Small workshops and studios build their own workstations and GPU servers from standard parts. They need an empty 5U rackmount server chassis that takes those parts without adapters. It lies in a 19-inch rack on slide rails or stands on a desk, where noise matters, and runs all day in dusty rooms.

The builder may open it with a screwdriver. The dust filter must come out from the front by hand while the server runs. Power and reset buttons must not be pressed by a flat object leaning on the front. Two USB-A ports and one USB-C port are wanted there. Rails and rack ears are sold separately and bolt on.

| Need | Target or limit |
|---|---|
| Yearly volume | 4,000 |
| Rack opening, 5U (EIA-310) | under 221.45 mm high, 450 mm wide |
| Overall depth | 550 mm at most |
| Mass with fans, without power supplies | 12 kg at most |
| Heat carried off | 800 W at 15 K air rise |
| Main boards | microATX, ATX, SSI-EEB, up to 304.8 x 330.2 mm |
| Floor sag with 100 N on the board's mounts | 1 mm at most |
| Rear I/O opening | 158.75 x 44.45 mm, in sheet 0.94 to 1.32 mm |
| Expansion slots | 8 at 20.32 mm |
| One heavy card | 1.5 kg, held against 5 g upward |
| Main supply | ATX, 150 x 86 mm face |
| In addition | one SFX supply (125 x 63.5 x 100 mm) or two 3.5-inch drives |
| Also | two 2.5-inch drives; a 360 mm radiator in place of the front fans |
| Force to reach the filter | 30 N at most |
| Hand leaning on any part that opens | 50 N at its edge |
| Factory cost, tooling spread over three years | 130 euros at most |

---

**What the numbers ask for**

Air carries 800 W at 15 K with 800 / (1.2 x 1005 x 15) = 0.044 m³/s, or 44 l/s. The rack pitch for 5U is 222.25 mm, so a 220 mm case leaves 2.25 mm to its neighbour, and the floor may not use that up. A 1.5 kg card at 5 g pulls up with 74 N.

**Board on the left, power in a column on the right**

The largest board is 304.8 mm wide. An ATX supply lying flat adds 150 mm, which makes 455 mm and is wider than the rack opening. Standing on edge it adds 86 mm, and both fit in a 440 mm case. The same column, further forward, holds a cage for the SFX supply or the two 3.5-inch drives.

The drives could instead stand between fans and board. Lengthways that needs 21 mm of door, 32 of fan, 147 of drive, 330 of board and 23 at the rear: 553 mm before any plug. Crossways it fits, but it shades a fan. With the cage beside the board the body is 485 mm deep.

The cage is 66 mm wide inside, so a 63.5 mm supply has 1.25 mm of play a side. Two 26.1 mm drives stand there too, one screwed to each face. Keyholes drop over two studs in the floor, and one screw from above locks the cage.

**Two large fans**

Three 120 mm fans fit across the front, but two of 180 mm have about half as much swept area again, so they can turn more slowly. Each is rated 140 CFM (66 l/s) in free air and has to give 22 l/s through the case. They screw to the front wall, whose 4.9 mm hexagons at 6 mm pitch are the finger guards, about 67% open. Twelve 4.8 mm holes in the same wall take the radiator. Air leaves through the rear wall's hexagons and the vented slot covers.

**A floor made as a sandwich**

A plain 1 mm floor, taken as an evenly loaded plate held at its four edges, sags about 4 mm under 100 N. At 1.5 mm it still sags about 1.3 mm. Making the tub, cover and board tray of 1.5 mm sheet adds 0.7 m² x 0.5 mm of steel, 2.8 kg, and breaks the mass limit.

So all the large panels are 1.0 mm, and a flat board tray is riveted 4 mm above the floor, on four ribs and eight dimples. The two sheets' middles are 5 mm apart. Twelve hexagon standoffs carry the board, and three spare seats suit microATX.

**Reaching the filter with the server running**

A lift-off front leaves a loose panel in the user's hand. A door hinged along its bottom stays with the case and lies level while the filter is lifted out. Two magnets in the handle hold it shut.

Something must hold it level. The distance between a stay's two pins grows from 9.5 mm shut to 206 mm open, and a sliding bar would have to swallow that 197 mm in a door 188 mm high. A folding pair, a 103 mm stay and a 103.4 mm arm, lies flat in the 19 mm between door and front wall.

At 90 degrees a heel on the arm meets the front wall, 5 degrees before the knee is straight, so the pair folds again when the door is lifted. A 50 N hand at the edge, 182 mm from the pivot, works against two stays at a 92 mm lever: 50 x 182 / (2 x 92) = 49 N each. At a corner, one stay may take it all, 99 N. The arm then sees about 60 MPa at its post and the knee pin about 52 MPa at its neck.

The hinge plates are 2 mm steel. They also carry the M4 threads for the rack ears.

**Holding heavy cards from above**

A crossbar spans the case on two ledges. Its upturned legs make it a channel: 15 N of drives, taken at its middle, bends it about 0.1 mm, where a flat strip would sag 12 mm. Four ABS holders stand on it, each with a fork that slides 28 mm and is clamped over a card's top edge. With 74 N on the fork, 11.5 mm from the holder's screw, its rimmed plate sees about 14 MPa.

**Buttons behind a rim**

The power button is sunk 0.4 mm and the reset button 1.0 mm below their rims, and the switches click after 0.25 mm. A flat object meets only the rims. Buttons, lamps and ports sit on one board behind a strip under the door.

**Processes at 4,000 a year**

The cost aim rules out press tools for the large panels: each would be paid back over only 12,000 cases. They are turret-punched and folded from 1.0 mm sheet, galvanised except for the door's, with inside bends of 1 mm and threads in drawn collars. Tub and cover are powder-coated on the outside only, which saves coating and leaves bare zinc to earth the joints.

Slot covers, at 32,000 a year, justify a progressive die, as do the ledges and drive trays at 8,000. Hinge plates, stays and arms are blanked. Plastic parts are injection moulded, with draft on their deep walls. Fans, sockets, switches, magnets, standoffs and the mains lead for the SFX supply are bought.

**Order of assembly**

1. Press standoffs and stake studs into the tub; rivet in the board tray and ledges.
2. Rivet the slot frame to the rear wall, then the rear wall and the front wall to the tub.
3. Fit the fans from inside, then the controls and the strip.
4. Fit drive trays, cage, slot covers and the crossbar with its holders.
5. Build the door with its hinge plates and stays, and screw it on as a unit.
6. Slide the cover 8 mm forward on its six pins and fit four screws.

**Check against the brief**

- Volume: the processes are chosen for 4,000 a year.
- Rack opening: met, 440 x 220 mm in 450 x 221.45 mm, but only 5 mm a side is left for the slide rails. A rail that thin must be found before release, or the case made narrower.
- Desk: open. The sides have threads for feet, but the feet aren't in the model yet.
- Depth: met, 486.5 mm of 550 mm, over the handle's rim and the rear grommet.
- Mass: met, about 10 kg of 12 kg: 9 kg of sheet, 0.7 kg of fans and the small parts.
- 800 W at 15 K: to be tested. Noise: to be tested.
- Board patterns, I/O opening, eight slots and ATX face: met; the I/O sheet is 1.0 mm, within 0.94 to 1.32 mm.
- Floor sag: to be tested; the estimate is 0.6 mm.
- Heavy card: to be tested. The holder's stress is low, but the fork is held by friction and the crossbar's web is thin round the screw; the clamping force and the web's bending must be worked out first.
- SFX supply or two 3.5-inch drives, two 2.5-inch trays, radiator holes: met; the cage is 66 x 132 mm inside.
- Force to reach the filter: to be tested; the estimate is 10 to 25 N.
- 50 N on the open door: to be tested at the pins staked in its 1 mm flanges; stays and pins are lightly stressed.
- Buttons, ports and lifting the filter out by hand from the front: met, with both buttons sunk, two USB-A and one USB-C.
- Cost: not costed; the 130 euros need quotes before release. One gauge for the large panels, no large press tools and one-sided coating serve it.

**Weak spots**

- With one fan stopped, the other blows partly back through it; I estimate 570 W is still carried off. Whether 800 W must be held then is a question for the buyer; it would take flaps behind the fans.
- About 4% of the air, by estimate, gets round the filter.
- A fan is changed from inside, with the cover off.
- A door let fall loads each stay with an estimated 170 N, which the test of the staked pins must cover.
- Ear screws must be M4 x 5; a longer one in the middle hole reaches the folded arm.
- Three 1.5 kg cards, each two slots wide, at 5 g together would bring the crossbar's legs to about 145 MPa, near the yield of soft steel. If the buyer wants such loads, the bar needs thicker sheet.

design.py (build123d, millimetres) builds the pieces and their assembly, and ends with product, the parts list, where each made piece names the folder of its shop programs. Its other words: bodies: what moves as one, the first standing still; joins: how the copies of a body hold; joints: a tree, each at 0 in the pose drawn; holds_by: the pair that keeps a setting, or hand, or load; stops: copies that meet at the end of a range; loops: pins that close a linkage; cables: drawn only; order: each copy with the way it comes from, and how far; show: about six seconds of the product at work; set: formed after fitting; prop: only held or worked on; carries: the load of its use; yearly: how many are made in a year; spec: the ratings, loads, sizes and flows of such a product; tools: tool points with their payload. Part 1 of 2:

FILE: design.py
"""5U rackmount server chassis. The panels share the case's datum, the middle of its lower front edge."""
from math import acos, atan2, cos, degrees, dist, radians, sin, sqrt, tan

from build123d import *


# Case and sheet
WIDTH, DEPTH, HEIGHT = 440, 485, 220
T = 1  # sheet thickness and inside bend radius
H, R = T / 2, 2 * T  # from a face to the sheet's middle; outside bend radius
SIDE, FRONT, REAR = WIDTH / 2, 21, DEPTH - T - H  # outer faces of the tub
INNER = SIDE - T
COLLAR = {3: 1.1, 4: 1.2}  # height of a drawn collar, by its thread
HOLE = 3.4  # for rivets and M3 screws, with room for the powder
RIVET_SINK, SCREW_SINK, STAKE_SINK = (5.8, 120, HOLE), (4.7, 90, HOLE), (4.1, 90, 3.1)  # countersinks: diameter, cone, hole

# Tub and cover
JOGGLE = (200, 205)  # the sides step in under the cover's skirts
LIP, LIP_Z, RIM = INNER - 0.4, 212, 208  # the stepped face, with play under the skirt; its row of fasteners; the top flanges' inner edge
SKIRT, PIN, COVER_SLIDE, COVER_PIN_Y, COVER_SCREW_Y = 14, (3, 5), 8, (93, 240, 418), (51, 453)
NOSE, NOSE_Z, CONTACT_X = FRONT + 0.6, 209, range(-195, 196, 65)  # the cover's bare inside bears on a row of bare dimples in each end wall
FRONT_FLANGE, SILL = 20, 11
RAIL_PEG_Y, RAIL_PEG_Z = (68, 252, 345), 65
STANDOFF, DECK, DECK_X, DECK_Y = 10, 4, (-205, 109), (133, 459)  # the board tray is riveted to the floor at dimples and ribs, which makes a stiff sandwich
MAIN_BOARD = [(x, y) for x in (-179, -54.5, 103) for y in (139.3, 224.4, 296.8)] + [(-179, 451.7), (-54.5, 451.7), (103, 428.9)]  # ATX and SSI-EEB
SPARE_SEATS = [(-100.2, 451.7), (-120.5, 296.8), (-100.2, 296.8)]  # microATX holes B, R and S
DECK_FEET = [(x, y) for x in (51, -189) for y in (164, 254, 344, 434)]
FLOOR_RIBS, RIB_END = [(-135, 35, (145, 275, 445)), (-70, 35, (145, 275, 445)), (-25, 140, (145, 275, 445)), (95, 140, (204, 273, 390))], 455  # x, front end, rivets
PAD, PAD_AT = (79, 10, 11), (175.5, 358, T)
DRIVE_25, DRIVE_35 = (76.6, 61.72), (95.25, 44.45, 76.2)  # bottom holes of 2.5 in and 3.5 in drives

# Front
FRAME, FRAME_Y, COLUMN_Y = SIDE - 0.5, 11, 15  # the front wall's side flanges, their edge, their row of holes
DOOR_Z, DOOR_DEPTH, STRIP_TOP = 32, 10, 30
PIVOT_Y, PIVOT_Z, HINGE_T, HINGE_PLAY, JOURNAL = 5.5, 38, 2, 0.5, 4  # hinge plates and stays turn on shoulder rivets
EYE, EYE_BORE, SHOULDER = JOURNAL / 2 + 0.1 + HINGE_T, JOURNAL + 0.2, HINGE_T + HINGE_PLAY + 0.1
HINGE_SCREW_Z, EAR_Z = (45, 59), (83, 128, 198)
STAY_Z, STAY, HEEL = 179, 103, (3.5, 12)  # each stay folds at a knee behind the door; its arm's heel: radius, rise over the post
POST, KNEE = (COLUMN_Y, STAY_Z), (PIVOT_Y, STAY_Z - STAY)
STAY_X = FRAME - T - HINGE_T  # inner face of the hinge plate and the stay
ARM, ARM_X = dist(POST, KNEE), STAY_X - HINGE_PLAY - HINGE_T
WIPER = (430, 3.5, 3)  # foam under the door, squeezed by a third
LATTICE, TRIANGLES, FIELD_Z, FIELD_ROWS, FIELD_STEPS = 9.6, (3.8, 5, 6.2), 38.4, 21, 44
ROW = LATTICE * sqrt(3) / 2
SLANT = tan(radians(30))
PLAIN_Z, PLAIN_HALF, CORNER_HALF = FIELD_Z + 14 * ROW, 4.5 * LATTICE, 19.5 * LATTICE  # foot of the plain trapezoid; of the field
HANDLE_Z, HANDLE_RIM, POCKET, POCKET_DEPTH, HANDLE_PLATE = 193, (92, 26), (72, 19), 15, 2.5
HANDLE_STUDS, HANDLE_MAGNETS, HOOD = [(s * 28, -22) for s in (-1, 1)], [(s * 57, 14) for s in (-1, 1)], (73, 9.5)
FILTER_HALF, FILTER_Z, FILTER_BAR, FILTER_T, MESH_T, RIB_FOOT = 211.5, (35, 217), 4, 3, 0.3, 101
FILTER_MAGNETS = [(s * 21 * LATTICE, z) for s in (-1, 1) for z in (FILTER_Z[0] + 4.5, FILTER_Z[1] - 4.5)]
FILTER_TABS, TAB = [(s * 186, FILTER_Z[1] - 7) for s in (-1, 1)], (16, 1.8, 11)
FAN, FAN_DEPTH, FAN_BORE, FAN_HUB, FAN_PITCH, FAN_X, FAN_Z = 180, 32, 174, 60, 165, 91, 118
GUARD, LAND = (4.9, 6), 7.5  # hexagons before the fans: across flats, pitch; plain metal round a screw
RADIATOR = [(x + i * 52.5, FAN_Z + j * 52.5) for x in (-120, 0, 120) for i in (-1, 1) for j in (-1, 1)]  # 360 mm radiator: three 105 mm squares

# Controls, along the strip
IO_Z, BOARD, BOARD_X, BOARD_STANDOFF = 15.5, (168, 24, 1.6), -130, 6
BOARD_Y = FRONT - BOARD_STANDOFF - BOARD[2]  # the board's front face
CABLE_X, CABLE_Z = (-150, -115, -94, -73.5), 23
BOARD_SCREWS = [(x, 8) for x in (-209, -126, -83.5)] + [(x, CABLE_Z) for x in (-179.5, -131.5, -51)]
POWER_X, RESET_X, LAMP_X, USB_A_X, USB_C_X = -194, -170, -144, (-115, -94), -73.5
POWER, RESET, LAMP, LAMP_PITCH, PEG = 19.5, 10.5, 3.2, 11, 2
POWER_LAMP, BEZEL_PEGS = -5.3, [(-206, IO_Z + 6), (-182, IO_Z - 7), (-162, IO_Z)]  # the lamp lies under the switch
LAMP_PEGS = [(LAMP_X + s * LAMP_PITCH / 2, IO_Z) for s in (-1, 1)]
USB_A, USB_C = (13.1, 5.7), (8.94, 3.2)  # shells of USB type A and type C receptacles
PLUG, PLUG_Y = (10, 14, 6), 450  # the leads reach a main board's headers; their plugs lie on the board tray until it is fitted
FAN_LEAD_X = [x - 74 for x in (-FAN_X, FAN_X)]
PLUG_X = (CABLE_X[0], sum(USB_A_X) / 2, USB_C_X, *FAN_LEAD_X)  # panel, 19-pin USB 3.0 for both type A sockets, type E, fans
SWITCH_H, SWITCH_BODY, SWITCH_TRAVEL, PLAY = 11, 3.5, 0.25, 1
WEB, WEB_T, BEZEL_TOP = BOARD_Y - T - 0.4, 1.6, BOARD_Y + 0.6  # over the board: the web of bezel and light pipes, the bezel's rims
BUTTON_FLANGE, BUTTON_RIM, LENS_TOP = WEB - WEB_T - 0.3, 1.5, SWITCH_H + 1.2  # the bezel never holds a switch pressed
POWER_TOP, RESET_TOP = BEZEL_TOP - 0.4, BEZEL_TOP - 1  # the buttons are sunk in their rims, against a knock

# Rear
SLOT_Y, SHELF, SLOT_PITCH, SLOT_SCREW = 464, 126, 20.32, (9.2, 5.1)
SLOT_OPENING, OPENING_Z = (14, 100), 71  # clears a PCIe card's connector zone of 12.06 x 88.9; it ends short of the shelf's bend
SLOT_X = [-59.2 - i * SLOT_PITCH for i in range(8)]
BRACKET, TONGUE = (18.42, 120, 0.8), (10.2, 7.3)  # PCIe bracket
IO_SHIELD, IO_SHIELD_AT = (158.75, 44.45), (32.4, 36)  # ATX rear I/O opening
RECESS_X, RECESS_Z = (-213, -42, 118), (12, 62, SHELF - T)
RIB, TONGUE_BRIDGE = dict(l=96, w=2.4, h=0.8), dict(l=16, w=3, h=2.4)
REAR_FAN, REAR_VENT, FINE_VENT, COARSE_VENT, SLOT_VENT = (40.5, 143), (-128, 170), (4.2, 5.3), (4.9, 6), (4.3, 5.6)
FAN_DIMPLE = dict(d=9, h=1, hole=5.5)
GROMMET, GROMMET_HOLE, GROMMET_AT = 32, 26, (-131, 151)
ATX_AT, ATX_HOLES = (128, T + PAD[2]), [(80, 6), (80, 144), (16, 6), (6, 120)]  # ATX supply, 86 x 150
INLET, INLET_AT, INLET_PITCH = (27, 19.5), (165, 187), 40  # the SFX supply's mains inlet
C14, C13, IEC_DEPTH, MAINS_PLUG = (24.25, 16.3), (23, 15.8), 18, (32, 20, 22)  # IEC 60320 recess and boss

# Inside
LEDGE_Y, LEDGE_Z, LEDGE_LENGTH, LEDGE_WIDTH, LEDGE_RIVET = 308, 203, 100, 24, 35
BAR_SCREW, HOLDER_SCREW, HOLDER, WINDOW = (200.5, 32), 10, (19.5, 46, 3), (16, 25)  # crossbar and holders
LEG, LEG_WEB, LEG_DRAFT, FORK_SCREW = 42, 4, 0.5, 36  # a holder's leg; its clamp screw under the crossbar
CARD_TOP, FORK, FORK_TRAVEL = 131, (10.6, 3), 28  # forks reach PCIe cards 110 to 138 high
CARD_X = [x + 7.4 for x in SLOT_X[:7]]
CAGE_X, CAGE_Y, CAGE_HALF, CAGE_TOP, CAGE_LIP, PLINTH = (137, 205), 205, 67, 122, 4, 29
CAGE_MID, NOTCH_X, NOTCH = sum(CAGE_X) / 2, 183, (20, 11)  # the cable notch: width, height of its centre
CAGE_KEYS, CAGE_STOP, CAGE_SLIDE = [(160, 170), (160, 255)], (157, 291), 15.5  # set down against the stop, the cage drops over two studs
CAGE_LOCK = (CAGE_X[1], 131)  # slid forward, it is locked by one screw from above
SFX, SFX_INLET = (63.5, 125, 100), (NOTCH_X - CAGE_MID, 30)
TRAY, TRAY_AT, TRAY_SCREW, TRAY_STANDOFF = (93, 78), [(149, 93), (12, 93)], 58, 6
TRAY_DIMPLE, TRAY_BRIDGE, TIE_BRIDGE = dict(d=7, h=2.5, hole=3.4), dict(l=33, w=4, h=2.6), dict(l=16, w=10, h=2.8)

LEFT, RIGHT, FORE, AFT, UP, DOWN = (-1, 0, 0), (1, 0, 0), (0, -1, 0), (0, 1, 0), (0, 0, 1), (0, 0, -1)
ABOVE, BELOW = (Align.CENTER, Align.CENTER, Align.MIN), (Align.CENTER, Align.CENTER, Align.MAX)


def facing(way, points, along=None):
    """Places on a face, with z pointing out of it."""
    return [Plane(p, x_dir=along or (AFT if way[0] else RIGHT), z_dir=way).location for p in points]


def both_sides(x, points):
    return [place for s in (-1, 1) for place in facing((s, 0, 0), [(s * x, y, z) for y, z in points])]


def under(places, depth=T):
    """The same places on the next sheet."""
    return [place * Pos(Z=-depth) for place in places]


def corners(x, y, width, height):
    return [(x + i * width / 2, y + j * height / 2) for i in (-1, 1) for j in (-1, 1)]


# Fasteners and forms, each on the face that its head lies on
SIDE_RIVETS = both_sides(SIDE, [(476, z) for z in (13, 82, 151, 195)])
FLOOR_RIVETS = facing(DOWN, [(x, 475, 0) for x in (-190, -70, 60, 140, 195)])
DECK_RIVETS = facing(DOWN, [(x, y, 0) for x, y in DECK_FEET])
RIB_RIVETS = facing(UP, [(x, y, 2 * T + DECK) for x, _, row in FLOOR_RIBS for y in row])
TOP_RIVETS = facing(UP, [(s * 212.5, REAR - 5.5, HEIGHT - T) for s in (-1, 1)])
LEDGE_RIVETS = both_sides(LIP, [(LEDGE_Y + s * LEDGE_RIVET, LIP_Z - H) for s in (-1, 1)])
FRONT_RIVETS = facing(FORE, [(x, FRONT - T, z) for x in (-207, 207) for z in (20, 75, 130, 185)] + [(x, FRONT - T, 7) for x in (-155, -40, 70, 170)])
SLOT_RIVETS = facing(AFT, [(x, REAR, z) for z, row in ((7.5, (-203, -49, 100)), (68, (9, 100)), (131.5, (-202, -131, -60))) for x in row])
CAGE_FACE_RIVETS = facing(LEFT, [(CAGE_X[0], CAGE_Y + s * (CAGE_HALF - 8), 21) for s in (-1, 1)])
CAGE_END_RIVETS = [place for s in (-1, 1) for place in facing((0, s, 0), [(CAGE_X[1] - 6.2, CAGE_Y + s * (CAGE_HALF + T), z) for z in (17, 46, 114)])]
COVER_SCREWS = both_sides(SIDE, [(y, LIP_Z) for y in COVER_SCREW_Y])
STRIP_SCREWS = both_sides(SIDE, [(COLUMN_Y, z) for z in (8, 22)])
HINGE_SCREWS = both_sides(FRAME, [(COLUMN_Y, z) for z in (*HINGE_SCREW_Z, STAY_Z)])
INLET_SCREWS = facing(AFT, [(INLET_AT[0] + s * INLET_PITCH / 2, REAR, INLET_AT[1]) for s in (-1, 1)])
SFX_HOLES = corners(0, 0, SFX[0] - 12, SFX[1] - 12)
SUPPLY_SCREWS = facing(DOWN, [(CAGE_MID + x, CAGE_Y + y, PLINTH - T) for x, y in SFX_HOLES])
CAGE_STUDS = facing(DOWN, [(x, y, 0) for x, y in (*CAGE_KEYS, CAGE_STOP)])
SLOT_SCREWS = facing(UP, [(x + SLOT_SCREW[0], SLOT_Y + SLOT_SCREW[1], SHELF + BRACKET[2]) for x in SLOT_X])
BAR_SCREWS = facing(UP, [(x, y, LEDGE_Z + T) for x, y in corners(0, LEDGE_Y, 2 * BAR_SCREW[0], 2 * BAR_SCREW[1])])
HOLDER_SEATS = facing(UP, [(x, LEDGE_Y + HOLDER_SCREW, LEDGE_Z + T) for x in CARD_X])
FAN_THREADS = facing(AFT, [(x, FRONT, z) for s in (-1, 1) for x, z in corners(s * FAN_X, FAN_Z, FAN_PITCH, FAN_PITCH)])  # the fans are screwed on from inside
COVER_PINS = both_sides(SIDE, [(y, LIP_Z) for y in COVER_PIN_Y])
DOOR_PINS, KNEE_PINS = both_sides(SIDE, [(PIVOT_Y, PIVOT_Z), (PIVOT_Y, STAY_Z)]), both_sides(FRAME - T, [KNEE])
BOARD_STANDOFFS = facing(FORE, [(x, FRONT, z) for x, z in BOARD_SCREWS])
MAIN_SEATS = facing(UP, [(x, y, 2 * T + DECK) for x, y in MAIN_BOARD + SPARE_SEATS])
TRAY_STANDOFFS, CAGE_STANDOFFS = facing(UP, [(x + TRAY_SCREW, y, 0) for x, y in TRAY_AT]), facing(UP, [(*CAGE_LOCK, 0)])
RAIL_THREADS = both_sides(SIDE, [(44, 32), (44, 189)] + [(y, z) for y in (167, 203, 223, 261) for z in (22, 94)]) + facing(LEFT, [(-SIDE, 433, z) for z in (32, 189)])
FOOT_THREADS = facing(RIGHT, [(SIDE, y + i * 26, z + j * 28) for y, a in ((136, 1), (406, -1)) for z, b in ((39, 1), (177, -1)) for i, j in ((0, 0), (a, 0), (0, b))]
                      + [(SIDE, 245, 166)]) + facing(LEFT, [(-SIDE, y, z) for y in (136, 406) for z in (39, 177)])
BRACKET_SINKS = facing(LEFT, [(-SIDE, 427, 195)])
BOX_THREADS = facing(AFT, [(-36, REAR, z) for z in (143, 198)])
DECK_DIMPLE, DECK_DIMPLES = dict(d=14, h=DECK, hole=HOLE), facing(DOWN, [(x, y, T + DECK) for x, y in DECK_FEET])
DECK_RIBS = [(dict(l=RIB_END - y, w=6, h=DECK), facing(UP, [(x, (y + RIB_END) / 2, T)], AFT)) for x, y, _ in FLOOR_RIBS]
FRONT_CONTACT, FRONT_CONTACTS = dict(d=2, h=NOSE - FRONT), facing(AFT, [(x, FRONT, LIP_Z) for x in CONTACT_X])
REAR_CONTACT, REAR_CONTACTS = dict(d=2, h=T), facing(UP, [(x, REAR - 8, HEIGHT - R) for x in CONTACT_X])
TRAY_BRIDGES = facing(UP, [(x - TRAY[0] / 2 - 4.5, y, T) for x, y in TRAY_AT], AFT)
TIE_BRIDGES = facing(UP, [(76, 122, T)])
TRAY_DIMPLES = facing(UP, [(x, y, T) for x, y in corners(0, 0, *DRIVE_25)])
FAN_DIMPLES = facing(FORE, [(x, REAR - T, z) for x, z in corners(*REAR_FAN, 124.5, 124.5)])  # 140 mm fan
RIBS = facing(AFT, [(x + SLOT_PITCH / 2, SLOT_Y + T, 69) for x in SLOT_X[1:]], UP)
TONGUE_BRIDGES = facing(FORE, [(x, SLOT_Y, 9) for x in SLOT_X])
LEDGE_THREADS = facing(UP, [(BAR_SCREW[0] - LIP + T, s * BAR_SCREW[1], 0) for s in (-1, 1)])
HINGE_THREADS, EAR_THREADS = ([(COLUMN_Y - PIVOT_Y, z - PIVOT_Z) for z in row] for row in (HINGE_SCREW_Z, EAR_Z))
POST_HOLE = (COLUMN_Y - PIVOT_Y, STAY_Z - PIVOT_Z)


# Sheet-metal features

def across(axis, at):
    """The plane at that x, y or z; its sketch runs along the other two axes, in their order."""
    return {"x": Plane.YZ.offset(at), "y": Plane.XZ.offset(-at), "z": Plane.XY.offset(at)}[axis]


def fold(axis, span, *points, t=T):
    """Adds sheet whose middle follows the points, over a span of the axis."""
    path = [Vector(p) for p in points]
    ways = [(b - a).normalized() for a, b in zip(path, path[1:])]
    mitres = [(u + v).rotate(Axis.Z, 90) * t / 2 / (1 + u.dot(v)) for u, v in zip(ways[:1] + ways, ways + ways[-1:])]
    with BuildSketch(across(axis, sum(span) / 2)) as section:
        Polygon(*[p - m for p, m in zip(path, mitres)], *[p + m for p, m in zip(path, mitres)][::-1], align=None)
        for corner, u, v in zip(path[1:], ways, ways[1:]):
            inward = (v - u).normalized() * t / 2
            fillet(section.vertices().sort_by_distance(corner + inward)[0], t)
            fillet(section.vertices().sort_by_distance(corner - inward)[0], 2 * t)
    extrude(section.sketch, amount=abs(span[1] - span[0]) / 2, both=True)


def block(x, y, z, mode=Mode.ADD):
    """A box between two values of x, y and z."""
    with Locations((sum(x) / 2, sum(y) / 2, sum(z) / 2)):
        Box(*(abs(b - a) for a, b in (x, y, z)), mode=mode)


def pierce():
    """Cuts the last sketch through the sheet that it lies on."""
    extrude(amount=T, both=True, mode=Mode.SUBTRACT)


def holes(places, d=HOLE):
    with Locations(*places):
        Cylinder(d / 2, 2 * T, mode=Mode.SUBTRACT)


def countersinks(places, sink):
    with Locations(*places):
        CounterSinkHole(sink[2] / 2, sink[0] / 2, depth=T, counter_sink_angle=sink[1])


def collars(places, thread):
    with Locations(*places):
        Cylinder((thread + T) / 2, T + COLLAR[thread], align=BELOW)
        Cylinder(thread / 2, T + COLLAR[thread], align=BELOW, mode=Mode.SUBTRACT)


def raise_form(places, form):
    """Adds the form, and hollows it one thickness lower."""
    with Locations(*places):
        add(form)
        add(Pos(Z=-T) * form, mode=Mode.SUBTRACT)


def dimples(places, d, h, hole=None):
    raise_form(places, Solid.make_cone(d / 2 + h, d / 2, h))
    if hole:
        holes(under(places, -h), hole)


def bridges(places, l, w, h):
    with BuildPart() as bridge:
        with BuildSketch(Plane.XZ):
            Trapezoid(l, h, 45, align=(Align.CENTER, Align.MIN))
        extrude(amount=w / 2, both=True)
    raise_form(places, bridge.part)


def ribs(places, l, w, h):
    with BuildPart() as rib:
        with BuildSketch():
            SlotOverall(l + 2 * h, w + 2 * h)
        extrude(amount=h, taper=45)
    raise_form(places, rib.part)


def honeycomb(x, z, width, height, pitch):
    """Centres of staggered holes in a field about x, z."""
    rise = pitch * sqrt(3) / 2
    rows, steps = int(height / 2 / rise), int(width / pitch)
    return [(x + i * pitch / 2, z + j * rise) for j in range(-rows, rows + 1) for i in range(-steps, steps + 1) if (i + j) % 2 == 0]


def polygon(x, z, radius, sides, turn=90):
    angles = [radians(turn + k * 360 / sides) for k in range(sides)]
    return [(x + radius * cos(a), z + radius * sin(a)) for a in angles]


def hexagons(centres, flats):
    return [polygon(x, z, flats / sqrt(3), 6) for x, z in centres]


def perforate(y, outlines):
    """Punches a field of polygons through the upright sheet at y."""
    plane = across("y", y + 2 * T)
    add([Solid.extrude(plane * Face(Wire.make_polygon(points)), (0, -4 * T, 0)) for points in outlines], clean=False, mode=Mode.SUBTRACT)


def trapezoid(width, height, mode=Mode.ADD):
    """Wide above, with sides at 60 degrees."""
    return Trapezoid(width, height, 60, rotation=180, mode=mode)


def mirrored(points):
    """An outline from its right half."""
    return points + [(-x, y) for x, y in reversed(points)]


# Shell

def make_tub():
    with BuildPart() as tub:
        fold("y", (FRONT + R, REAR), *mirrored([(RIM, HEIGHT - T - H), (LIP - H, HEIGHT - T - H), (LIP - H, JOGGLE[1]), (SIDE - H, JOGGLE[0]), (SIDE - H, H)]))
        fold("x", (FRONT_FLANGE + R - SIDE, SIDE - FRONT_FLANGE - R), (FRONT + H, SILL), (FRONT + H, H), (FRONT + 2 * R, H))
        for s in (-1, 1):
            fold("z", (T + R, JOGGLE[0] - R), (s * (SIDE - FRONT_FLANGE), FRONT + H), (s * (SIDE - H), FRONT + H), (s * (SIDE - H), FRONT + 2 * R))
            with BuildSketch(across("x", s * LIP)):  # the cover's pins drop in and slide forward
                with Locations(*[(y + COVER_SLIDE, LIP_Z - 2) for y in COVER_PIN_Y]):
                    Rectangle(5, 12, align=(Align.CENTER, Align.MIN))
                    Rectangle(COVER_SLIDE + 2.5, 4, align=(Align.MAX, Align.MIN))
            extrude(amount=PIN[1], both=True, mode=Mode.SUBTRACT)
        holes(both_sides(SIDE, [(y, RAIL_PEG_Z) for y in RAIL_PEG_Y]), 8)
        holes(facing(LEFT, [(-SIDE, y, z) for y, z in [(474, 66)] + corners(300, 140, *DRIVE_25)]))
        holes(under(FRONT_RIVETS))
        holes(TRAY_STANDOFFS + CAGE_STANDOFFS, 4.2)
        countersinks(SIDE_RIVETS + FLOOR_RIVETS + DECK_RIVETS + TOP_RIVETS + LEDGE_RIVETS + BRACKET_SINKS, RIVET_SINK)
        countersinks(CAGE_STUDS, STAKE_SINK)
        collars(FOOT_THREADS + under(COVER_SCREWS, SIDE - LIP), 3)
        collars(RAIL_THREADS, 4)
        bridges(TRAY_BRIDGES, **TRAY_BRIDGE)
        bridges(TIE_BRIDGES, **TIE_BRIDGE)
        for form, places in DECK_RIBS:
            ribs(places, **form)
        holes(under(RIB_RIVETS))
    return tub.part


def make_cover():
    top = HEIGHT - H
    with BuildPart() as cover:
        fold("y", (NOSE, DEPTH - R), *mirrored([(SIDE - H, HEIGHT - SKIRT), (SIDE - H, top)]))
        fold("x", (R - SIDE, SIDE - R), (DEPTH - 2 * R, top), (DEPTH - H, top), (DEPTH - H, LIP_Z))
        block((-RIM, RIM), (NOSE, NOSE + R + T), (HEIGHT - T, HEIGHT), Mode.SUBTRACT)
        fold("x", (R - RIM, RIM - R), (NOSE + H, NOSE_Z), (NOSE + H, top), (NOSE + 2 * R, top))  # stiffens the front edge and laps the wall
        for s in (-1, 1):
            block((s * INNER, s * SIDE), (DEPTH - R, DEPTH), (HEIGHT - SKIRT, HEIGHT - R))
        holes(COVER_PINS, PIN[0])
        countersinks(COVER_SCREWS, SCREW_SINK)
    return cover.part

def make_front_wall():
    face, half = FRONT - H, FRAME - R
    with BuildPart() as wall:
        fold("x", (-half, half), (FRAME_Y, HEIGHT - H), (face, HEIGHT - H), (face, DOOR_Z))
        block((R - LIP, LIP - R), (FRONT - T, FRONT), (T, DOOR_Z))
        fold("z", (DOOR_Z, HEIGHT - R), *mirrored([(FRAME - H, FRAME_Y), (FRAME - H, face)]))
        fold("z", (T + R, STRIP_TOP - R), *mirrored([(LIP - H, FRAME_Y), (LIP - H, face)]))  # tabs for the strip
        for s in (-1, 1):
            block((s * (FRAME - T), s * FRAME), (FRAME_Y, FRONT - R), (HEIGHT - R, HEIGHT))
        for span in ((CABLE_X[0] - 10, CABLE_X[0] + 10), (CABLE_X[1] - 8, CABLE_X[-1] + 15)):
            block(span, (FRONT - T, FRONT), (CABLE_Z - 5, CABLE_Z + 5), Mode.SUBTRACT)
        holes(facing(AFT, [(x, FRONT, z) for x, z in RADIATOR]) + both_sides(FRAME, [(COLUMN_Y, z) for z in EAR_Z]), 4.8)
        holes(BOARD_STANDOFFS, 4.2)
        countersinks(FRONT_RIVETS, RIVET_SINK)
        countersinks(HINGE_SCREWS, SCREW_SINK)
        collars(under(STRIP_SCREWS, SIDE - LIP), 3)
        collars(FAN_THREADS, 4)
        dimples(FRONT_CONTACTS, **FRONT_CONTACT)
        field = [p for x in (-FAN_X, FAN_X) for p in honeycomb(x, FAN_Z, FAN_BORE, FAN_BORE, GUARD[1]) if dist(p, (x, FAN_Z)) < (FAN_BORE - GUARD[0]) / 2]
        perforate(FRONT, hexagons([p for p in field if min(dist(p, screw) for screw in RADIATOR) > LAND], GUARD[0]))
    return wall.part


def make_rear_wall():
    face, half = REAR - H, LIP - R
    (left, step, right), (sill, low, high) = RECESS_X, RECESS_Z
    with BuildPart() as wall:
        fold("x", (-half, half), (REAR - 11, HEIGHT - R - H), (face, HEIGHT - R - H), (face, T + R))
        fold("z", (T + R, JOGGLE[0] - H), *mirrored([(INNER - H, REAR - 14), (INNER - H, face)]))
        fold("x", (right + 4, half), (REAR - 15, T + H), (face, T + H), (face, sill))
        with BuildSketch(across("y", face)):
            Polygon((left, sill), (right, sill), (right, low), (step, low), (step, high), (left, high), align=None)
            with Locations(GROMMET_AT):
                Circle(GROMMET_HOLE / 2)
            with Locations(*corners(*REAR_FAN, 105, 105)):  # 120 mm fan
                SlotOverall(7, 4.8)
            with Locations(*[(left + 1.5, place.position.Z) for place in BOX_THREADS]):
                Rectangle(2.5, 10)
            with Locations(ATX_AT):
                Polygon((25, 4), (68, 4), (82, 18), (82, 132), (68, 146), (25, 146), (11, 132), (11, 18), align=None)
                with Locations(*ATX_HOLES):
                    Circle(2)
            with Locations(INLET_AT):
                RectangleRounded(INLET[0] + 0.5, INLET[1] + 0.5, 2)
        pierce()
        countersinks(INLET_SCREWS, SCREW_SINK)
        holes(under(SIDE_RIVETS + TOP_RIVETS + FLOOR_RIVETS[3:]))
        countersinks(SLOT_RIVETS, RIVET_SINK)
        collars(BOX_THREADS, 3)
        dimples(FAN_DIMPLES, **FAN_DIMPLE)
        dimples(REAR_CONTACTS, **REAR_CONTACT)
        fine = [p for p in honeycomb(*REAR_FAN, 139, 130, FINE_VENT[1]) if min(abs(p[0] - REAR_FAN[0]), abs(p[1] - REAR_FAN[1])) < 45]
        coarse = [p for p in honeycomb(*REAR_VENT, 156, 74, COARSE_VENT[1]) if p[1] > high + 10 and dist(p, GROMMET_AT) > GROMMET / 2 + 1.5]
        perforate(REAR, hexagons(fine, FINE_VENT[0]) + hexagons(coarse, COARSE_VENT[0]))
    return wall.part


def make_slot_frame():
    face, back = SLOT_Y + H, REAR - T - H
    (left, step, right), (sill, low, high) = RECESS_X, RECESS_Z
    with BuildPart() as frame:
        fold("x", (left, right - T), (back, sill), (back, T + H), (face, T + H), (face, low - T))
        fold("x", (left, step - T), (face, sill), (face, high + H), (back, high + H), (back, high + 10))
        fold("x", (step + T, right - T), (face, sill), (face, low + H), (back, low + H), (back, low + 12))
        fold("y", (SLOT_Y + R + T, REAR - R - R), (step - 2 * R, high + H), (step + H, high + H), (step + H, low + R))
        fold("z", (T + R + T, high - R), (left + R, face), (left - T - H, face), (left - T - H, back - T))
        fold("z", (T + R + T, low - R), (right - 2 * R, face), (right + H, face), (right + H, back - T))
        with BuildSketch(across("y", face)):
            with Locations(IO_SHIELD_AT):
                Rectangle(*IO_SHIELD)
            with Locations(*[(x, OPENING_Z) for x in SLOT_X]):
                Rectangle(*SLOT_OPENING)
        pierce()
        holes(under(SLOT_RIVETS + FLOOR_RIVETS[:3]))
        holes(under(SIDE_RIVETS[:2], SIDE + left - R), 5)  # room for the side rivets before they are pulled
        collars(under(SLOT_SCREWS, BRACKET[2]), 3)
        ribs(RIBS, **RIB)
        bridges(TONGUE_BRIDGES, **TONGUE_BRIDGE)
    return frame.part


def make_slot_cover():
    """Origin: where its rear face meets the shelf's top."""
    width, length, t = BRACKET
    with BuildPart() as cover:
        with BuildSketch(Plane.XZ):
            taper = TONGUE[1] + (width - TONGUE[0]) / 2
            Polygon(*mirrored([(TONGUE[0] / 2, -length), (TONGUE[0] / 2, TONGUE[1] - length), (width / 2, taper - length), (width / 2, -4)]), align=None)
        extrude(amount=t)
        fold("x", (-6.4, width / 2), (-t / 2, -4), (-t / 2, t / 2), (10, t / 2), t=t)
        block((width / 2, 12.6), (1.6, 10), (0, t))
        holes([SLOT_SCREW], 3.6)
        perforate(0, hexagons(honeycomb(0, -57, 2.2 * SLOT_VENT[1], 88, SLOT_VENT[1]), SLOT_VENT[0]))
    return cover.part


def make_grommet():
    """Origin: in the rear wall's outer face."""
    outer, groove = GROMMET / 2, GROMMET_HOLE / 2
    with BuildPart() as grommet:
        with BuildSketch(Plane.XZ):
            Polygon((0, 0), (groove - 1.5, 0), (groove - 1.5, -2.5), (outer - 2, -2.5), (outer - 1.5, -T), (groove, -T), (groove, 0), (outer, 0), (outer - 0.5, 1.8),
                    (groove - 0.5, 1.8), (groove - 1, 1), (0, 1), align=None)
        revolve(axis=Axis.Z)
        with BuildSketch():
            for angle in (0, 60, 120):
                Rectangle(GROMMET_HOLE - 4, 1, rotation=angle)
        pierce()
    return grommet.part


# Door and strip

def door_triangles():
    """Rows of triangles that point up and down in turn, and shrink toward the lower corners."""
    outlines = []
    for j in range(FIELD_ROWS):
        for i in range(-FIELD_STEPS, FIELD_STEPS + 1):
            up = (i + j) % 2 == 0
            x, z = i * LATTICE / 2, FIELD_Z + (j + (1 if up else 2) / 3) * ROW
            inside = CORNER_HALF + (z - FIELD_Z) * SLANT - abs(x)
            if inside > 0 and not (z > PLAIN_Z and abs(x) < PLAIN_HALF + (z - PLAIN_Z) * SLANT):
                side = TRIANGLES[(inside > LATTICE) + (inside > 3 * LATTICE)]
                outlines.append(polygon(x, z, side / sqrt(3), 3, 90 if up else 270))
    return outlines


def make_door():
    with BuildPart() as door:
        fold("x", (R - SIDE, SIDE - R), (DOOR_DEPTH - T, DOOR_Z + H), (H, DOOR_Z + H), (H, HEIGHT - H), (DOOR_DEPTH, HEIGHT - H))
        fold("z", (DOOR_Z + R, HEIGHT - R), *mirrored([(SIDE - H, DOOR_DEPTH), (SIDE - H, H)]))
        for s in (-1, 1):
            block((s * INNER, s * SIDE), (R, DOOR_DEPTH), (HEIGHT - R, HEIGHT))
            block((s * (INNER - R), s * SIDE), (0, DOOR_DEPTH), (DOOR_Z, DOOR_Z + R), Mode.SUBTRACT)
        chamfer([e for e in door.edges().filter_by(Axis.X).group_by(Axis.Y)[-1] if abs(e.center().Z - DOOR_Z - R) < H], 2)  # swings past the frame
        countersinks(DOOR_PINS, STAKE_SINK)
        with BuildSketch(across("y", H)):
            with Locations((0, HANDLE_Z)):
                trapezoid(HANDLE_RIM[0] + 1, HANDLE_RIM[1] + 0.6)
        pierce()
        perforate(T, door_triangles())
    return door.part


def make_hinge_plate():
    """Origin: the pivot. It carries the stay's post and the ear's threads. The door's lower flange swings round the eye and under the step."""
    step, front, back, top = DOOR_DEPTH - PIVOT_Y, EYE + 0.6, FRONT - R - 0.2 - PIVOT_Y, EAR_THREADS[-1][1] + 6
    with BuildPart() as plate:
        with BuildSketch() as outline:
            Polygon((-EYE, 0), (EYE, 0), (EYE, step), (back, step), (back, top), (front, top), (front, 26), (-EYE, 8), align=None)
            fillet(outline.vertices().group_by(Axis.Y)[-1] + outline.vertices().group_by(Axis.X)[-1], 1.5)
            Circle(EYE)
            for d, row in ((EYE_BORE, [(0, 0)]), (JOURNAL, [POST_HOLE]), (3, HINGE_THREADS), (4, EAR_THREADS)):
                with Locations(*row):
                    Circle(d / 2, mode=Mode.SUBTRACT)
        extrude(amount=HINGE_T)
    return plate.part


def bearing(a, b):
    return degrees(atan2(b[1] - a[1], b[0] - a[0]))


def make_stay():
    """Origin: its pin in the door, in its outer face. The knee's pin is peened into its other end."""
    with BuildPart() as stay:
        with BuildSketch():
            with Locations((STAY / 2, 0)):
                SlotCenterToCenter(STAY, 2 * EYE)
            Circle(EYE_BORE / 2, mode=Mode.SUBTRACT)
        extrude(amount=-HINGE_T)
        with Locations((STAY, 0)):
            CounterSinkHole(STAKE_SINK[2] / 2, STAKE_SINK[0] / 2, counter_sink_angle=STAKE_SINK[1])
    return stay.part


def make_stay_arm():
    """Origin: its post. With the door level the heel meets the front wall, just before the knee is straight."""
    level = (PIVOT_Y + PIVOT_Z - STAY_Z, PIVOT_Z)  # the stay's pin in the open door
    span = dist(POST, level)
    slant = bearing(POST, level) + degrees(acos((ARM**2 + span**2 - STAY**2) / (2 * ARM * span)))
    heel = Vector(FRONT - T - COLUMN_Y - HEEL[0], HEEL[1]).rotate(Axis.Z, -slant)
    with BuildPart() as arm:
        with BuildSketch():
            with Locations((ARM / 2, 0)):
                SlotCenterToCenter(ARM, 2 * EYE)
            SlotCenterPoint(heel / 2, heel, 2 * HEEL[0])
            with Locations((0, 0), (ARM, 0)):
                Circle(EYE_BORE / 2, mode=Mode.SUBTRACT)
        extrude(amount=HINGE_T)
    return arm.part


def handle_pocket():
    with BuildPart() as pocket:
        with BuildSketch(Plane.XY.offset(2 * T + 0.2)):
            trapezoid(*POCKET)
        extrude(amount=-POCKET_DEPTH, taper=3)
    return pocket.part


def make_handle():
    """Origin: on the door's inner face. The fingers hook up behind the rim, into a hood that the front wall closes against unfiltered air."""
    reach = FRONT - 2 * T  # to the front wall
    with BuildPart() as handle:
        with BuildSketch():
            with Locations((0, -3)):
                trapezoid(142, 51)
        extrude(amount=-HANDLE_PLATE)
        with BuildSketch():
            trapezoid(*HANDLE_RIM)
        extrude(amount=2 * T + 0.2)
        chamfer(handle.edges().group_by(Axis.Z)[-1], 0.8)
        with BuildSketch(Plane.XY.offset(-HANDLE_PLATE)):
            with Locations((0, -2)):
                trapezoid(POCKET[0] + 1.5, POCKET[1])
        extrude(amount=HANDLE_PLATE - POCKET_DEPTH, taper=3)
        with BuildSketch(Plane.XY.offset(-HANDLE_PLATE)):  # cored behind the rim's sides
            trapezoid(HANDLE_RIM[0] - 8, POCKET[1])
            trapezoid(POCKET[0] + 4.5, POCKET[1], Mode.SUBTRACT)
        extrude(amount=HANDLE_PLATE, taper=2, mode=Mode.SUBTRACT)
        hood = Pos(0, POCKET[1] / 2 - 2 + HOOD[1] / 2)
        with BuildSketch(hood):
            Rectangle(HOOD[0] + 4, HOOD[1] + 4)
        extrude(amount=0.5 - reach, taper=1)
        with BuildSketch(hood * Pos(Z=-reach)):
            Rectangle(HOOD[0] + 0.6, HOOD[1] + 0.6)
        extrude(amount=reach - HANDLE_PLATE, taper=1, mode=Mode.SUBTRACT)
        add(handle_pocket(), mode=Mode.SUBTRACT)
        with Locations(*[(s * (FAN_X - FAN_PITCH / 2), FAN_Z + FAN_PITCH / 2 - HANDLE_Z, 2.5 - reach) for s in (-1, 1)]):  # clears two fan screws
            Cylinder(3.2, 2.5, align=BELOW, mode=Mode.SUBTRACT)
        with Locations(*[(x, y, -HANDLE_PLATE) for x, y in HANDLE_MAGNETS]):
            Cone(5.5, 5.8, reach - HANDLE_PLATE - 0.5, align=BELOW)
            Cone(3.5, 3.2, reach, align=BELOW, mode=Mode.SUBTRACT)
        with Locations(*[(x, y, 3 - reach) for x, y in HANDLE_MAGNETS]):
            Cylinder(4.05, 3, align=BELOW, mode=Mode.SUBTRACT)
        with Locations(*HANDLE_STUDS):
            CounterBoreHole(1.8, 2.5, 1, depth=HANDLE_PLATE)
    return handle.part


def filter_outline():
    """Its notch fits round the handle's plate, which keeps it clear of the stays."""
    notch, half = PLAIN_Z + 7, PLAIN_HALF - 2.6
    return mirrored([(FILTER_HALF, FILTER_Z[0]), (FILTER_HALF, FILTER_Z[1]), (half + (FILTER_Z[1] - notch) * SLANT, FILTER_Z[1]), (half, notch)])


def make_filter_frame():
    """Origin: under the door's middle, in the face that carries the mesh."""
    with BuildPart() as frame:
        with BuildSketch() as bars:
            Polygon(*filter_outline(), align=None)
            offset(bars.face(), -FILTER_BAR, kind=Kind.INTERSECTION, mode=Mode.SUBTRACT)
            for s in (-1, 1):
                with BuildLine():
                    Line((s * (PLAIN_HALF - 1), PLAIN_Z + 5), (s * RIB_FOOT, FILTER_Z[0] + 2))
                trace(line_width=FILTER_BAR)
            with Locations(*FILTER_MAGNETS):
                Rectangle(9, 9)
            with Locations(*[(x, FILTER_Z[1] - 4.5) for x, _ in FILTER_TABS]):
                Rectangle(TAB[0] + 8, 9)
        extrude(amount=FILTER_T)
        with BuildSketch():
            with Locations(*FILTER_TABS):
                SlotOverall(*TAB[:2])
        extrude(amount=-TAB[2], taper=1)
        with Locations(*[(x, z, FILTER_T) for x, z in FILTER_MAGNETS]):
            Cylinder(3.05, 2, align=BELOW, mode=Mode.SUBTRACT)
    return frame.part


def make_filter_mesh():
    with BuildPart() as mesh:
        with BuildSketch():
            Polygon(*filter_outline(), align=None)
            with Locations(*FILTER_TABS):
                SlotOverall(TAB[0] + 1, TAB[1] + 1, mode=Mode.SUBTRACT)
        extrude(amount=-MESH_T)
    return mesh.part


def make_strip():
    edge = FRONT - T - 0.2
    with BuildPart() as strip:
        fold("x", (R - SIDE, SIDE - R), (edge, H), (H, H), (H, STRIP_TOP - H), (edge, STRIP_TOP - H))
        fold("z", (R, STRIP_TOP - R), *mirrored([(SIDE - H, FRONT), (SIDE - H, H)]))
        for s in (-1, 1):
            block((s * INNER, s * SIDE), (R, FRONT), (0, STRIP_TOP))
        with BuildSketch(across("y", H)):
            for x, size in ((POWER_X, POWER), (RESET_X, RESET)):
                with Locations((x, IO_Z)):
                    RectangleRounded(size + PLAY, size + PLAY, 3)
            with Locations((LAMP_X, IO_Z)), GridLocations(LAMP_PITCH, 0, 3, 1):
                RectangleRounded(LAMP + PLAY, LAMP + PLAY, 1)
            with Locations(*[(x, IO_Z) for x in USB_A_X]):
                Rectangle(USB_A[0] + PLAY, USB_A[1] + PLAY)
            with Locations((USB_C_X, IO_Z)):
                SlotOverall(USB_C[0] + PLAY, USB_C[1] + PLAY)
        pierce()
        countersinks(STRIP_SCREWS, SCREW_SINK)
    return strip.part


def make_io_board():
    with BuildPart() as board:
        with BuildSketch():
            Rectangle(*BOARD[:2])
            with Locations(*[(x - BOARD_X, z - IO_Z) for x, z in BOARD_SCREWS]):
                Circle(1.6, mode=Mode.SUBTRACT)
            with Locations(*[(x - BOARD_X, z - IO_Z) for x, z in LAMP_PEGS + BEZEL_PEGS]):
                Circle(PEG / 2, mode=Mode.SUBTRACT)
        extrude(amount=BOARD[2])
    return board.part


def legs(pegs, x):
    """From the web down to the board, and into its holes; for a piece whose origin is at x."""
    with Locations(*[(u - x, z - IO_Z) for u, z in pegs]):
        Cone(1.5, 1.7, WEB, align=ABOVE)
        Cone(PEG / 2 - 0.25, PEG / 2 - 0.05, BOARD[2], align=BELOW)


def make_bezel():
    """Origin: on the board, under the power switch. Its two rims stand round the buttons and keep them in."""
    rims, pegs = [(0, POWER), (RESET_X - POWER_X, RESET)], [(x - POWER_X, z - IO_Z) for x, z in BEZEL_PEGS]
    with BuildPart() as bezel:
        with BuildSketch(Plane.XY.offset(WEB)):  # web and legs
            for x, size in rims:
                with Locations((x, 0)):
                    RectangleRounded(size + 2.5, size + 2.5, 3.5)
            Rectangle(rims[1][0], 6, align=(Align.MIN, Align.CENTER))
            with Locations(*pegs):
                Circle(2.5)
        extrude(amount=-WEB_T)
        for x, size in rims:
            with BuildSketch(Pos(x, 0, WEB)):
                RectangleRounded(size, size, 2.5)
            extrude(amount=BEZEL_TOP - WEB)
            with BuildSketch(Pos(x, 0, WEB)):
                RectangleRounded(size - 2 * BUTTON_RIM + 0.5, size - 2 * BUTTON_RIM + 0.5, 1.5)
            extrude(amount=BEZEL_TOP - WEB, both=True, mode=Mode.SUBTRACT)
        fillet(bezel.edges().group_by(Axis.Z)[-1], 0.4)
        legs(BEZEL_PEGS, POWER_X)
    return bezel.part


def cap(rim, top):
    """A button's face and flange. Origin: on the board, under its switch."""
    size = rim - 2 * BUTTON_RIM
    with BuildPart() as button:
        with BuildSketch(Plane.XY.offset(BUTTON_FLANGE)):
            RectangleRounded(size, size, 1.3)
        extrude(amount=top - BUTTON_FLANGE, taper=1)
        fillet(button.edges().group_by(Axis.Z)[-1], 0.3)
        with BuildSketch(Plane.XY.offset(BUTTON_FLANGE)):
            RectangleRounded(size + 2.4, size + 2.4, 2.5)
        extrude(amount=-1.2)
    return button.part


def sleeve():
    """Slips over the switch's plunger, and lands on its body just after the click."""
    length = SWITCH_H - SWITCH_BODY - SWITCH_TRAVEL - 0.2
    with Locations((0, 0, SWITCH_H)):
        Cone(2.9, 3, length, align=BELOW)
        Cone(1.9, 1.82, length, align=BELOW, mode=Mode.SUBTRACT)

def make_reset_button():
    with BuildPart() as button:
        add(cap(RESET, RESET_TOP))
        sleeve()
    return button.part


def power_symbol(width):
    with BuildSketch() as symbol:
        SlotArc(CenterArc((0, 0), 4.8, 130, 280), width)
        with Locations((0, 4.5)):
            SlotCenterToCenter(2.3, width, rotation=90)
    return Pos(Z=LENS_TOP) * symbol.sketch


def button_hollow():
    with BuildPart() as hollow:
        with BuildSketch(Plane.XY.offset(LENS_TOP)):
            RectangleRounded(14, 14, 0.8)
        extrude(amount=-4, taper=-1)
    return hollow.part


def make_power_button():
    with BuildPart() as button:
        add(cap(POWER, POWER_TOP))
        add(button_hollow(), mode=Mode.SUBTRACT)
        extrude(power_symbol(1.2), amount=2, mode=Mode.SUBTRACT)
    return button.part


def make_power_lens():
    """Backs the whole face of the power button and fills its symbol; a leg brings the lamp's light up to it."""
    with BuildPart() as lens:
        with BuildSketch(Plane.XY.offset(SWITCH_H)):
            RectangleRounded(12.8, 12.8, 0.8)
        extrude(amount=LENS_TOP - SWITCH_H)
        extrude(power_symbol(1.1), amount=POWER_TOP - LENS_TOP)
        with BuildSketch(Pos(0, POWER_LAMP, SWITCH_H)):
            Rectangle(2, 2)
        extrude(amount=1.5 - SWITCH_H, taper=1)
        sleeve()
    return lens.part


def make_light_pipes():
    """Origin: on the board, under the middle lamp."""
    with BuildPart() as pipes:
        with BuildSketch(Plane.XY.offset(WEB)):
            Rectangle(2 * LAMP_PITCH + LAMP + 3, LAMP + 3)
        extrude(amount=-WEB_T)
        with BuildSketch(Plane.XY.offset(WEB)) as bars:
            with GridLocations(LAMP_PITCH, 0, 3, 1):
                RectangleRounded(LAMP, LAMP, 0.6)
        extrude(amount=BOARD_Y + 0.5 - WEB)
        extrude(bars.sketch, amount=1.5 - WEB, taper=1)
        legs(LAMP_PEGS, LAMP_X)
    return pipes.part


# Inside

def make_board_tray():
    with BuildPart() as tray:
        block(DECK_X, DECK_Y, (T + DECK, 2 * T + DECK))
        countersinks(RIB_RIVETS, RIVET_SINK)
        collars(MAIN_SEATS, 3)
        dimples(DECK_DIMPLES, **DECK_DIMPLE)
    return tray.part


def make_ledge():
    """Origin: where its seat meets the side wall."""
    with BuildPart() as ledge:
        fold("y", (-LEDGE_LENGTH / 2, LEDGE_LENGTH / 2), (-LEDGE_WIDTH, -H), (-H, -H), (-H, 13.5))
        holes(facing(RIGHT, [(0, s * LEDGE_RIVET, LIP_Z - H - LEDGE_Z) for s in (-1, 1)]))
        collars(LEDGE_THREADS, 3)
    return ledge.part


def make_crossbar():
    near, far, web = LEDGE_Y - LEDGE_LENGTH / 2 + H, LEDGE_Y + LEDGE_LENGTH / 2 - H, LEDGE_Z + H
    with BuildPart() as bar:
        fold("x", (T - RIM, RIM - T), (near, web + 13), (near, web), (far, web), (far, web + 13))
        with BuildSketch(across("z", web)):
            with Locations(*[(x, LEDGE_Y + LEG_WEB + 1) for x in CARD_X]):
                Rectangle(*WINDOW, align=(Align.CENTER, Align.MAX))
            with Locations(*[tuple(place.position)[:2] for place in BAR_SCREWS]):
                SlotOverall(12, 3.6, rotation=90)
            rows = [LEDGE_Y + DRIVE_35[2] / 2 - step for step in (0, *DRIVE_35[1:])]  # SFF-8301: a 3.5 in drive has the first pair of holes, and either of the others
            for x in (20, 140):  # two drives hang here
                with Locations(*[(x + s * DRIVE_35[0] / 2, y) for s in (-1, 1) for y in rows], *corners(x, LEDGE_Y, *DRIVE_25[::-1])):
                    Circle(1.9)
        pierce()
        collars(HOLDER_SEATS, 3)
    return bar.part


def make_card_holder():
    """Origin: on the crossbar, over the card. A rim stiffens the plate; the leg's ribs guide the fork, and its web holds the insert."""
    with BuildPart() as holder:
        with BuildSketch():
            RectangleRounded(*HOLDER[:2], 3)
        extrude(amount=8.5, taper=1)
        with BuildSketch(Plane.XY.offset(8.5)):
            RectangleRounded(HOLDER[0] - 4, HOLDER[1] - 4, 1)
        extrude(amount=HOLDER[2] - 8.5, taper=1, mode=Mode.SUBTRACT)
        with Locations((0, HOLDER_SCREW)):
            Hole(HOLE / 2)
        with BuildSketch():
            Polygon(*mirrored([(5.4, 0), (5.4, -3), (7.4, -3), (7.4, LEG_WEB)]), align=None)
        extrude(amount=-LEG, taper=LEG_DRAFT)
        with Locations((0, 0, -FORK_SCREW)):
            Cylinder(2, 2 * LEG_WEB, rotation=(90, 0, 0), mode=Mode.SUBTRACT)
    return holder.part


def make_card_fork():
    """Origin: on the clamp screw, with the fork right down. It straddles the card's top edge."""
    edge = CARD_TOP + FORK_SCREW - LEDGE_Z - T
    with BuildPart() as fork:
        with BuildSketch():
            Polygon(*mirrored([(1, edge), (1, edge - 3), (2.8, edge - 6), (FORK[0] / 2, edge - 6), (FORK[0] / 2, 6)]), align=None)
            with Locations((0, -FORK_TRAVEL / 2)):
                SlotOverall(FORK_TRAVEL + 3, HOLE, rotation=90, mode=Mode.SUBTRACT)
        extrude(amount=FORK[1])
    return fork.part


def drive_slots():
    with Locations(*[(CAGE_Y + s * DRIVE_35[0] / 2, 114.5 - drop) for s in (-1, 1) for drop in (0, *DRIVE_35[1:])]):
        SlotOverall(6.5, 3.8, rotation=90)


def make_cage_shell():
    face, top, skirt = CAGE_X[0] + H, CAGE_TOP - H, PLINTH + 11
    with BuildPart() as shell:
        fold("y", (CAGE_Y - CAGE_HALF + R, CAGE_Y + CAGE_HALF - R), (CAGE_X[0] - CAGE_LIP, T + H), (face, T + H), (face, top), (CAGE_X[0] - CAGE_LIP, top))
        for s in (-1, 1):
            end = CAGE_Y + s * (CAGE_HALF - H)
            fold("z", (skirt, CAGE_TOP - R), (face, CAGE_Y), (face, end), (CAGE_X[1] - R, end))
            fold("x", (CAGE_X[0] + R + T, CAGE_X[1] - 12), (end, skirt), (end, top), (end + s * (CAGE_LIP + H), top))
            block((CAGE_X[0], CAGE_X[0] + T), (end - s * 11, end), (PLINTH + T, skirt), Mode.SUBTRACT)
        with BuildSketch(across("x", face)):
            with Locations((CAGE_Y, 68)):
                Polygon(*mirrored([(26, -44), (39.5, -22), (39.5, 22), (26, 44)]), align=None)
            with Locations((CAGE_Y, 11)):
                Rectangle(91, 7)
            drive_slots()
        pierce()
        countersinks(CAGE_FACE_RIVETS, RIVET_SINK)
        holes(under(CAGE_END_RIVETS))
    return shell.part


def make_cage_back():
    face, ends = CAGE_X[1] - H, (CAGE_Y - CAGE_HALF - H, CAGE_Y + CAGE_HALF + H)
    with BuildPart() as back:
        fold("z", (T, CAGE_TOP - R), (CAGE_X[1] - 11, ends[0]), (face, ends[0]), (face, ends[1]), (CAGE_X[1] - 11, ends[1]))
        fold("y", (ends[0] + R + H, ends[1] - R - H), (face, PLINTH), (face, CAGE_TOP - H), (CAGE_X[1] + CAGE_LIP, CAGE_TOP - H))
        (x, y), seat = CAGE_LOCK, TRAY_STANDOFF + H  # the foot that locks the cage
        block((face - 11, face + H), (ends[0] - H, y + 22), (T, 2 * seat), Mode.SUBTRACT)
        fold("y", (y + 8, y + 18), (face, 2 * seat), (face, seat), (x + 9, seat))
        with BuildSketch(across("z", seat)):
            Polygon((x + R, y + 8), (x + R, y + 4), (x - 3, y + 4), (x - 3, y - 4), (x + 9, y - 4), (x + 9, y + 8), align=None)
        extrude(amount=H, both=True)
        holes([(x, y, seat)], 3.6)
        with BuildSketch(across("x", face)):
            drive_slots()
        pierce()
        countersinks(CAGE_END_RIVETS, RIVET_SINK)
    return back.part


def make_cage_base():
    """An SFX supply stands on the two ledges; 3.5 in drives pass between them."""
    ends, front, top = (CAGE_Y - CAGE_HALF + H, CAGE_Y + CAGE_HALF - H), CAGE_X[0] + T, PLINTH - H
    with BuildPart() as base:
        fold("x", (front + R, NOTCH_X - NOTCH[0] / 2 - T), (ends[0], NOTCH[1]), (ends[0], T + H), (ends[1], T + H), (ends[1], NOTCH[1]))
        for end, s in zip(ends, (1, -1)):
            fold("x", (front + R, CAGE_X[1] - R), (end, T + R), (end, top), (end + s * 14.5, top))
            fold("z", (15.5, PLINTH - R - T), (front + 2 * R, end), (front + H, end), (front + H, end + s * 13))
        with BuildSketch(across("y", ends[1])):
            with Locations((NOTCH_X, NOTCH[1])):
                Circle(NOTCH[0] / 2)
                Rectangle(*NOTCH, align=(Align.CENTER, Align.MAX))
        pierce()
        with BuildSketch(across("z", T + H)):  # keyholes
            with Locations(*[(x, y - CAGE_SLIDE) for x, y in CAGE_KEYS]):
                Circle(4)
                SlotCenterPoint((0, CAGE_SLIDE / 2), (0, CAGE_SLIDE), JOURNAL + 0.4)
        pierce()
        holes(SUPPLY_SCREWS, 4)
        holes(under(SUPPLY_SCREWS[:2], 2 * T - PLINTH), 8)  # for the screwdriver
        holes(under(CAGE_FACE_RIVETS + CAGE_END_RIVETS))
    return base.part


def make_drive_tray():
    """Origin: the middle of its underside."""
    half, seat = TRAY[0] / 2, TRAY_STANDOFF - T + H
    with BuildPart() as tray:
        with BuildSketch():
            RectangleRounded(*TRAY, 4)
            with Locations((-half, 0)):
                RectangleRounded(14, TRAY_BRIDGE["l"] - 5, 1)
        extrude(amount=T)
        fold("y", (-8, 8), (half - R, H), (half + 3, H), (half + 3, seat), (TRAY_SCREW + 6, seat))
        holes([(TRAY_SCREW, 0, seat)], 3.6)
        dimples(TRAY_DIMPLES, **TRAY_DIMPLE)
    return tray.part


def make_supply_pad():
    with BuildPart() as pad:
        Box(*PAD, align=ABOVE)
    return pad.part


# Bought parts

def make_turned(*profile):
    with BuildPart() as part:
        with BuildSketch(Plane.XZ):
            Polygon(*profile, align=None)
        revolve(axis=Axis.Z)
    return part.part


def sunk(sink, d):
    """The cone of a countersunk head, down to a shank of d."""
    return (sink[0] / 2, 0), (d / 2, (d - sink[0]) / 2 / tan(radians(sink[1] / 2)))


def make_rivet():
    return make_turned((0.9, 0), *sunk(RIVET_SINK, 3.2), (1.6, -2 * T), (2.3, -2 * T - 0.8), (1.7, -2 * T - 2.4), (0, -2 * T - 2.4), (0, -0.6), (0.9, -0.6))


def with_cross(screw, top):
    with BuildPart() as part:
        add(screw)
        with Locations((0, 0, top)):
            Box(2.8, 0.6, 1.6, mode=Mode.SUBTRACT)
            Box(0.6, 2.8, 1.6, mode=Mode.SUBTRACT)
    return part.part


def make_flat_screw():
    return with_cross(make_turned((0, 0), *sunk(SCREW_SINK, 3), (1.5, -5), (0, -5)), 0)


def make_pan_screw(d, length, head, height):
    return with_cross(make_turned((0, height), (0.3 * head, height), (head / 2, 0.45 * height), (head / 2, 0), (d / 2, 0), (d / 2, -length), (0, -length)), height)


def make_thumb_screw(length):
    return with_cross(make_turned((0, 7.5), (6, 7.5), (6, 5), (3, 5), (3, 0), (1.5, 0), (1.5, -length), (0, -length)), 7.5)


def make_pin():
    r, neck = PIN[0] / 2, PIN[0] / 2 + 0.04  # the ribbed neck bites into the sheet
    return make_turned((0, 0), (neck, 0), (neck, 0.2 - T), (r, -T), (r, 0.4 - PIN[1]), (r - 0.4, -PIN[1]), (0, -PIN[1]))


def make_shoulder_rivet(shank, shoulder):
    """As set: its end is peened flush into a sheet as thick as the shank is long."""
    r, end = JOURNAL / 2, -shank - shoulder
    return make_turned((0, 0), *sunk(STAKE_SINK, STAKE_SINK[2]), (STAKE_SINK[2] / 2, -shank), (r, -shank), (r, end), (3.25, end), (3.25, end - 0.8), (0, end - 0.8))


def make_stay_post():
    """A sleeve nut, whose knurled end bites into the hinge plate."""
    r, end = JOURNAL / 2, -HINGE_T - SHOULDER
    return make_turned((1.5, 0), (r, 0), (r + 0.04, -0.3), (r + 0.04, 0.2 - HINGE_T), (r, -HINGE_T), (r, end), (3.25, end), (3.25, end - 0.8), (1.5, end - 0.8))


def make_weld_stud():
    return make_turned((0, 0), (2.25, 0), (2.25, 1), (1.5, 1), (1.5, 8), (0, 8))


def make_standoff():
    return make_turned((1.5, 0), (2.1, 0), (2.1, BOARD_STANDOFF), (1.5, BOARD_STANDOFF))


def make_tall_standoff():
    with BuildPart() as standoff:
        with BuildSketch():
            RegularPolygon(2.75, 6, major_radius=False)
        extrude(amount=STANDOFF)
        Cylinder(1.5, 4, align=BELOW)
        with Locations((0, 0, STANDOFF)):
            Hole(1.5, 7)
    return standoff.part


def make_insert():
    return make_turned((1.5, 0), (2, 0), (2, -3), (1.5, -3))


def make_magnet(d, height):
    return make_turned((0, 0), (d / 2, 0), (d / 2, height), (0, height))
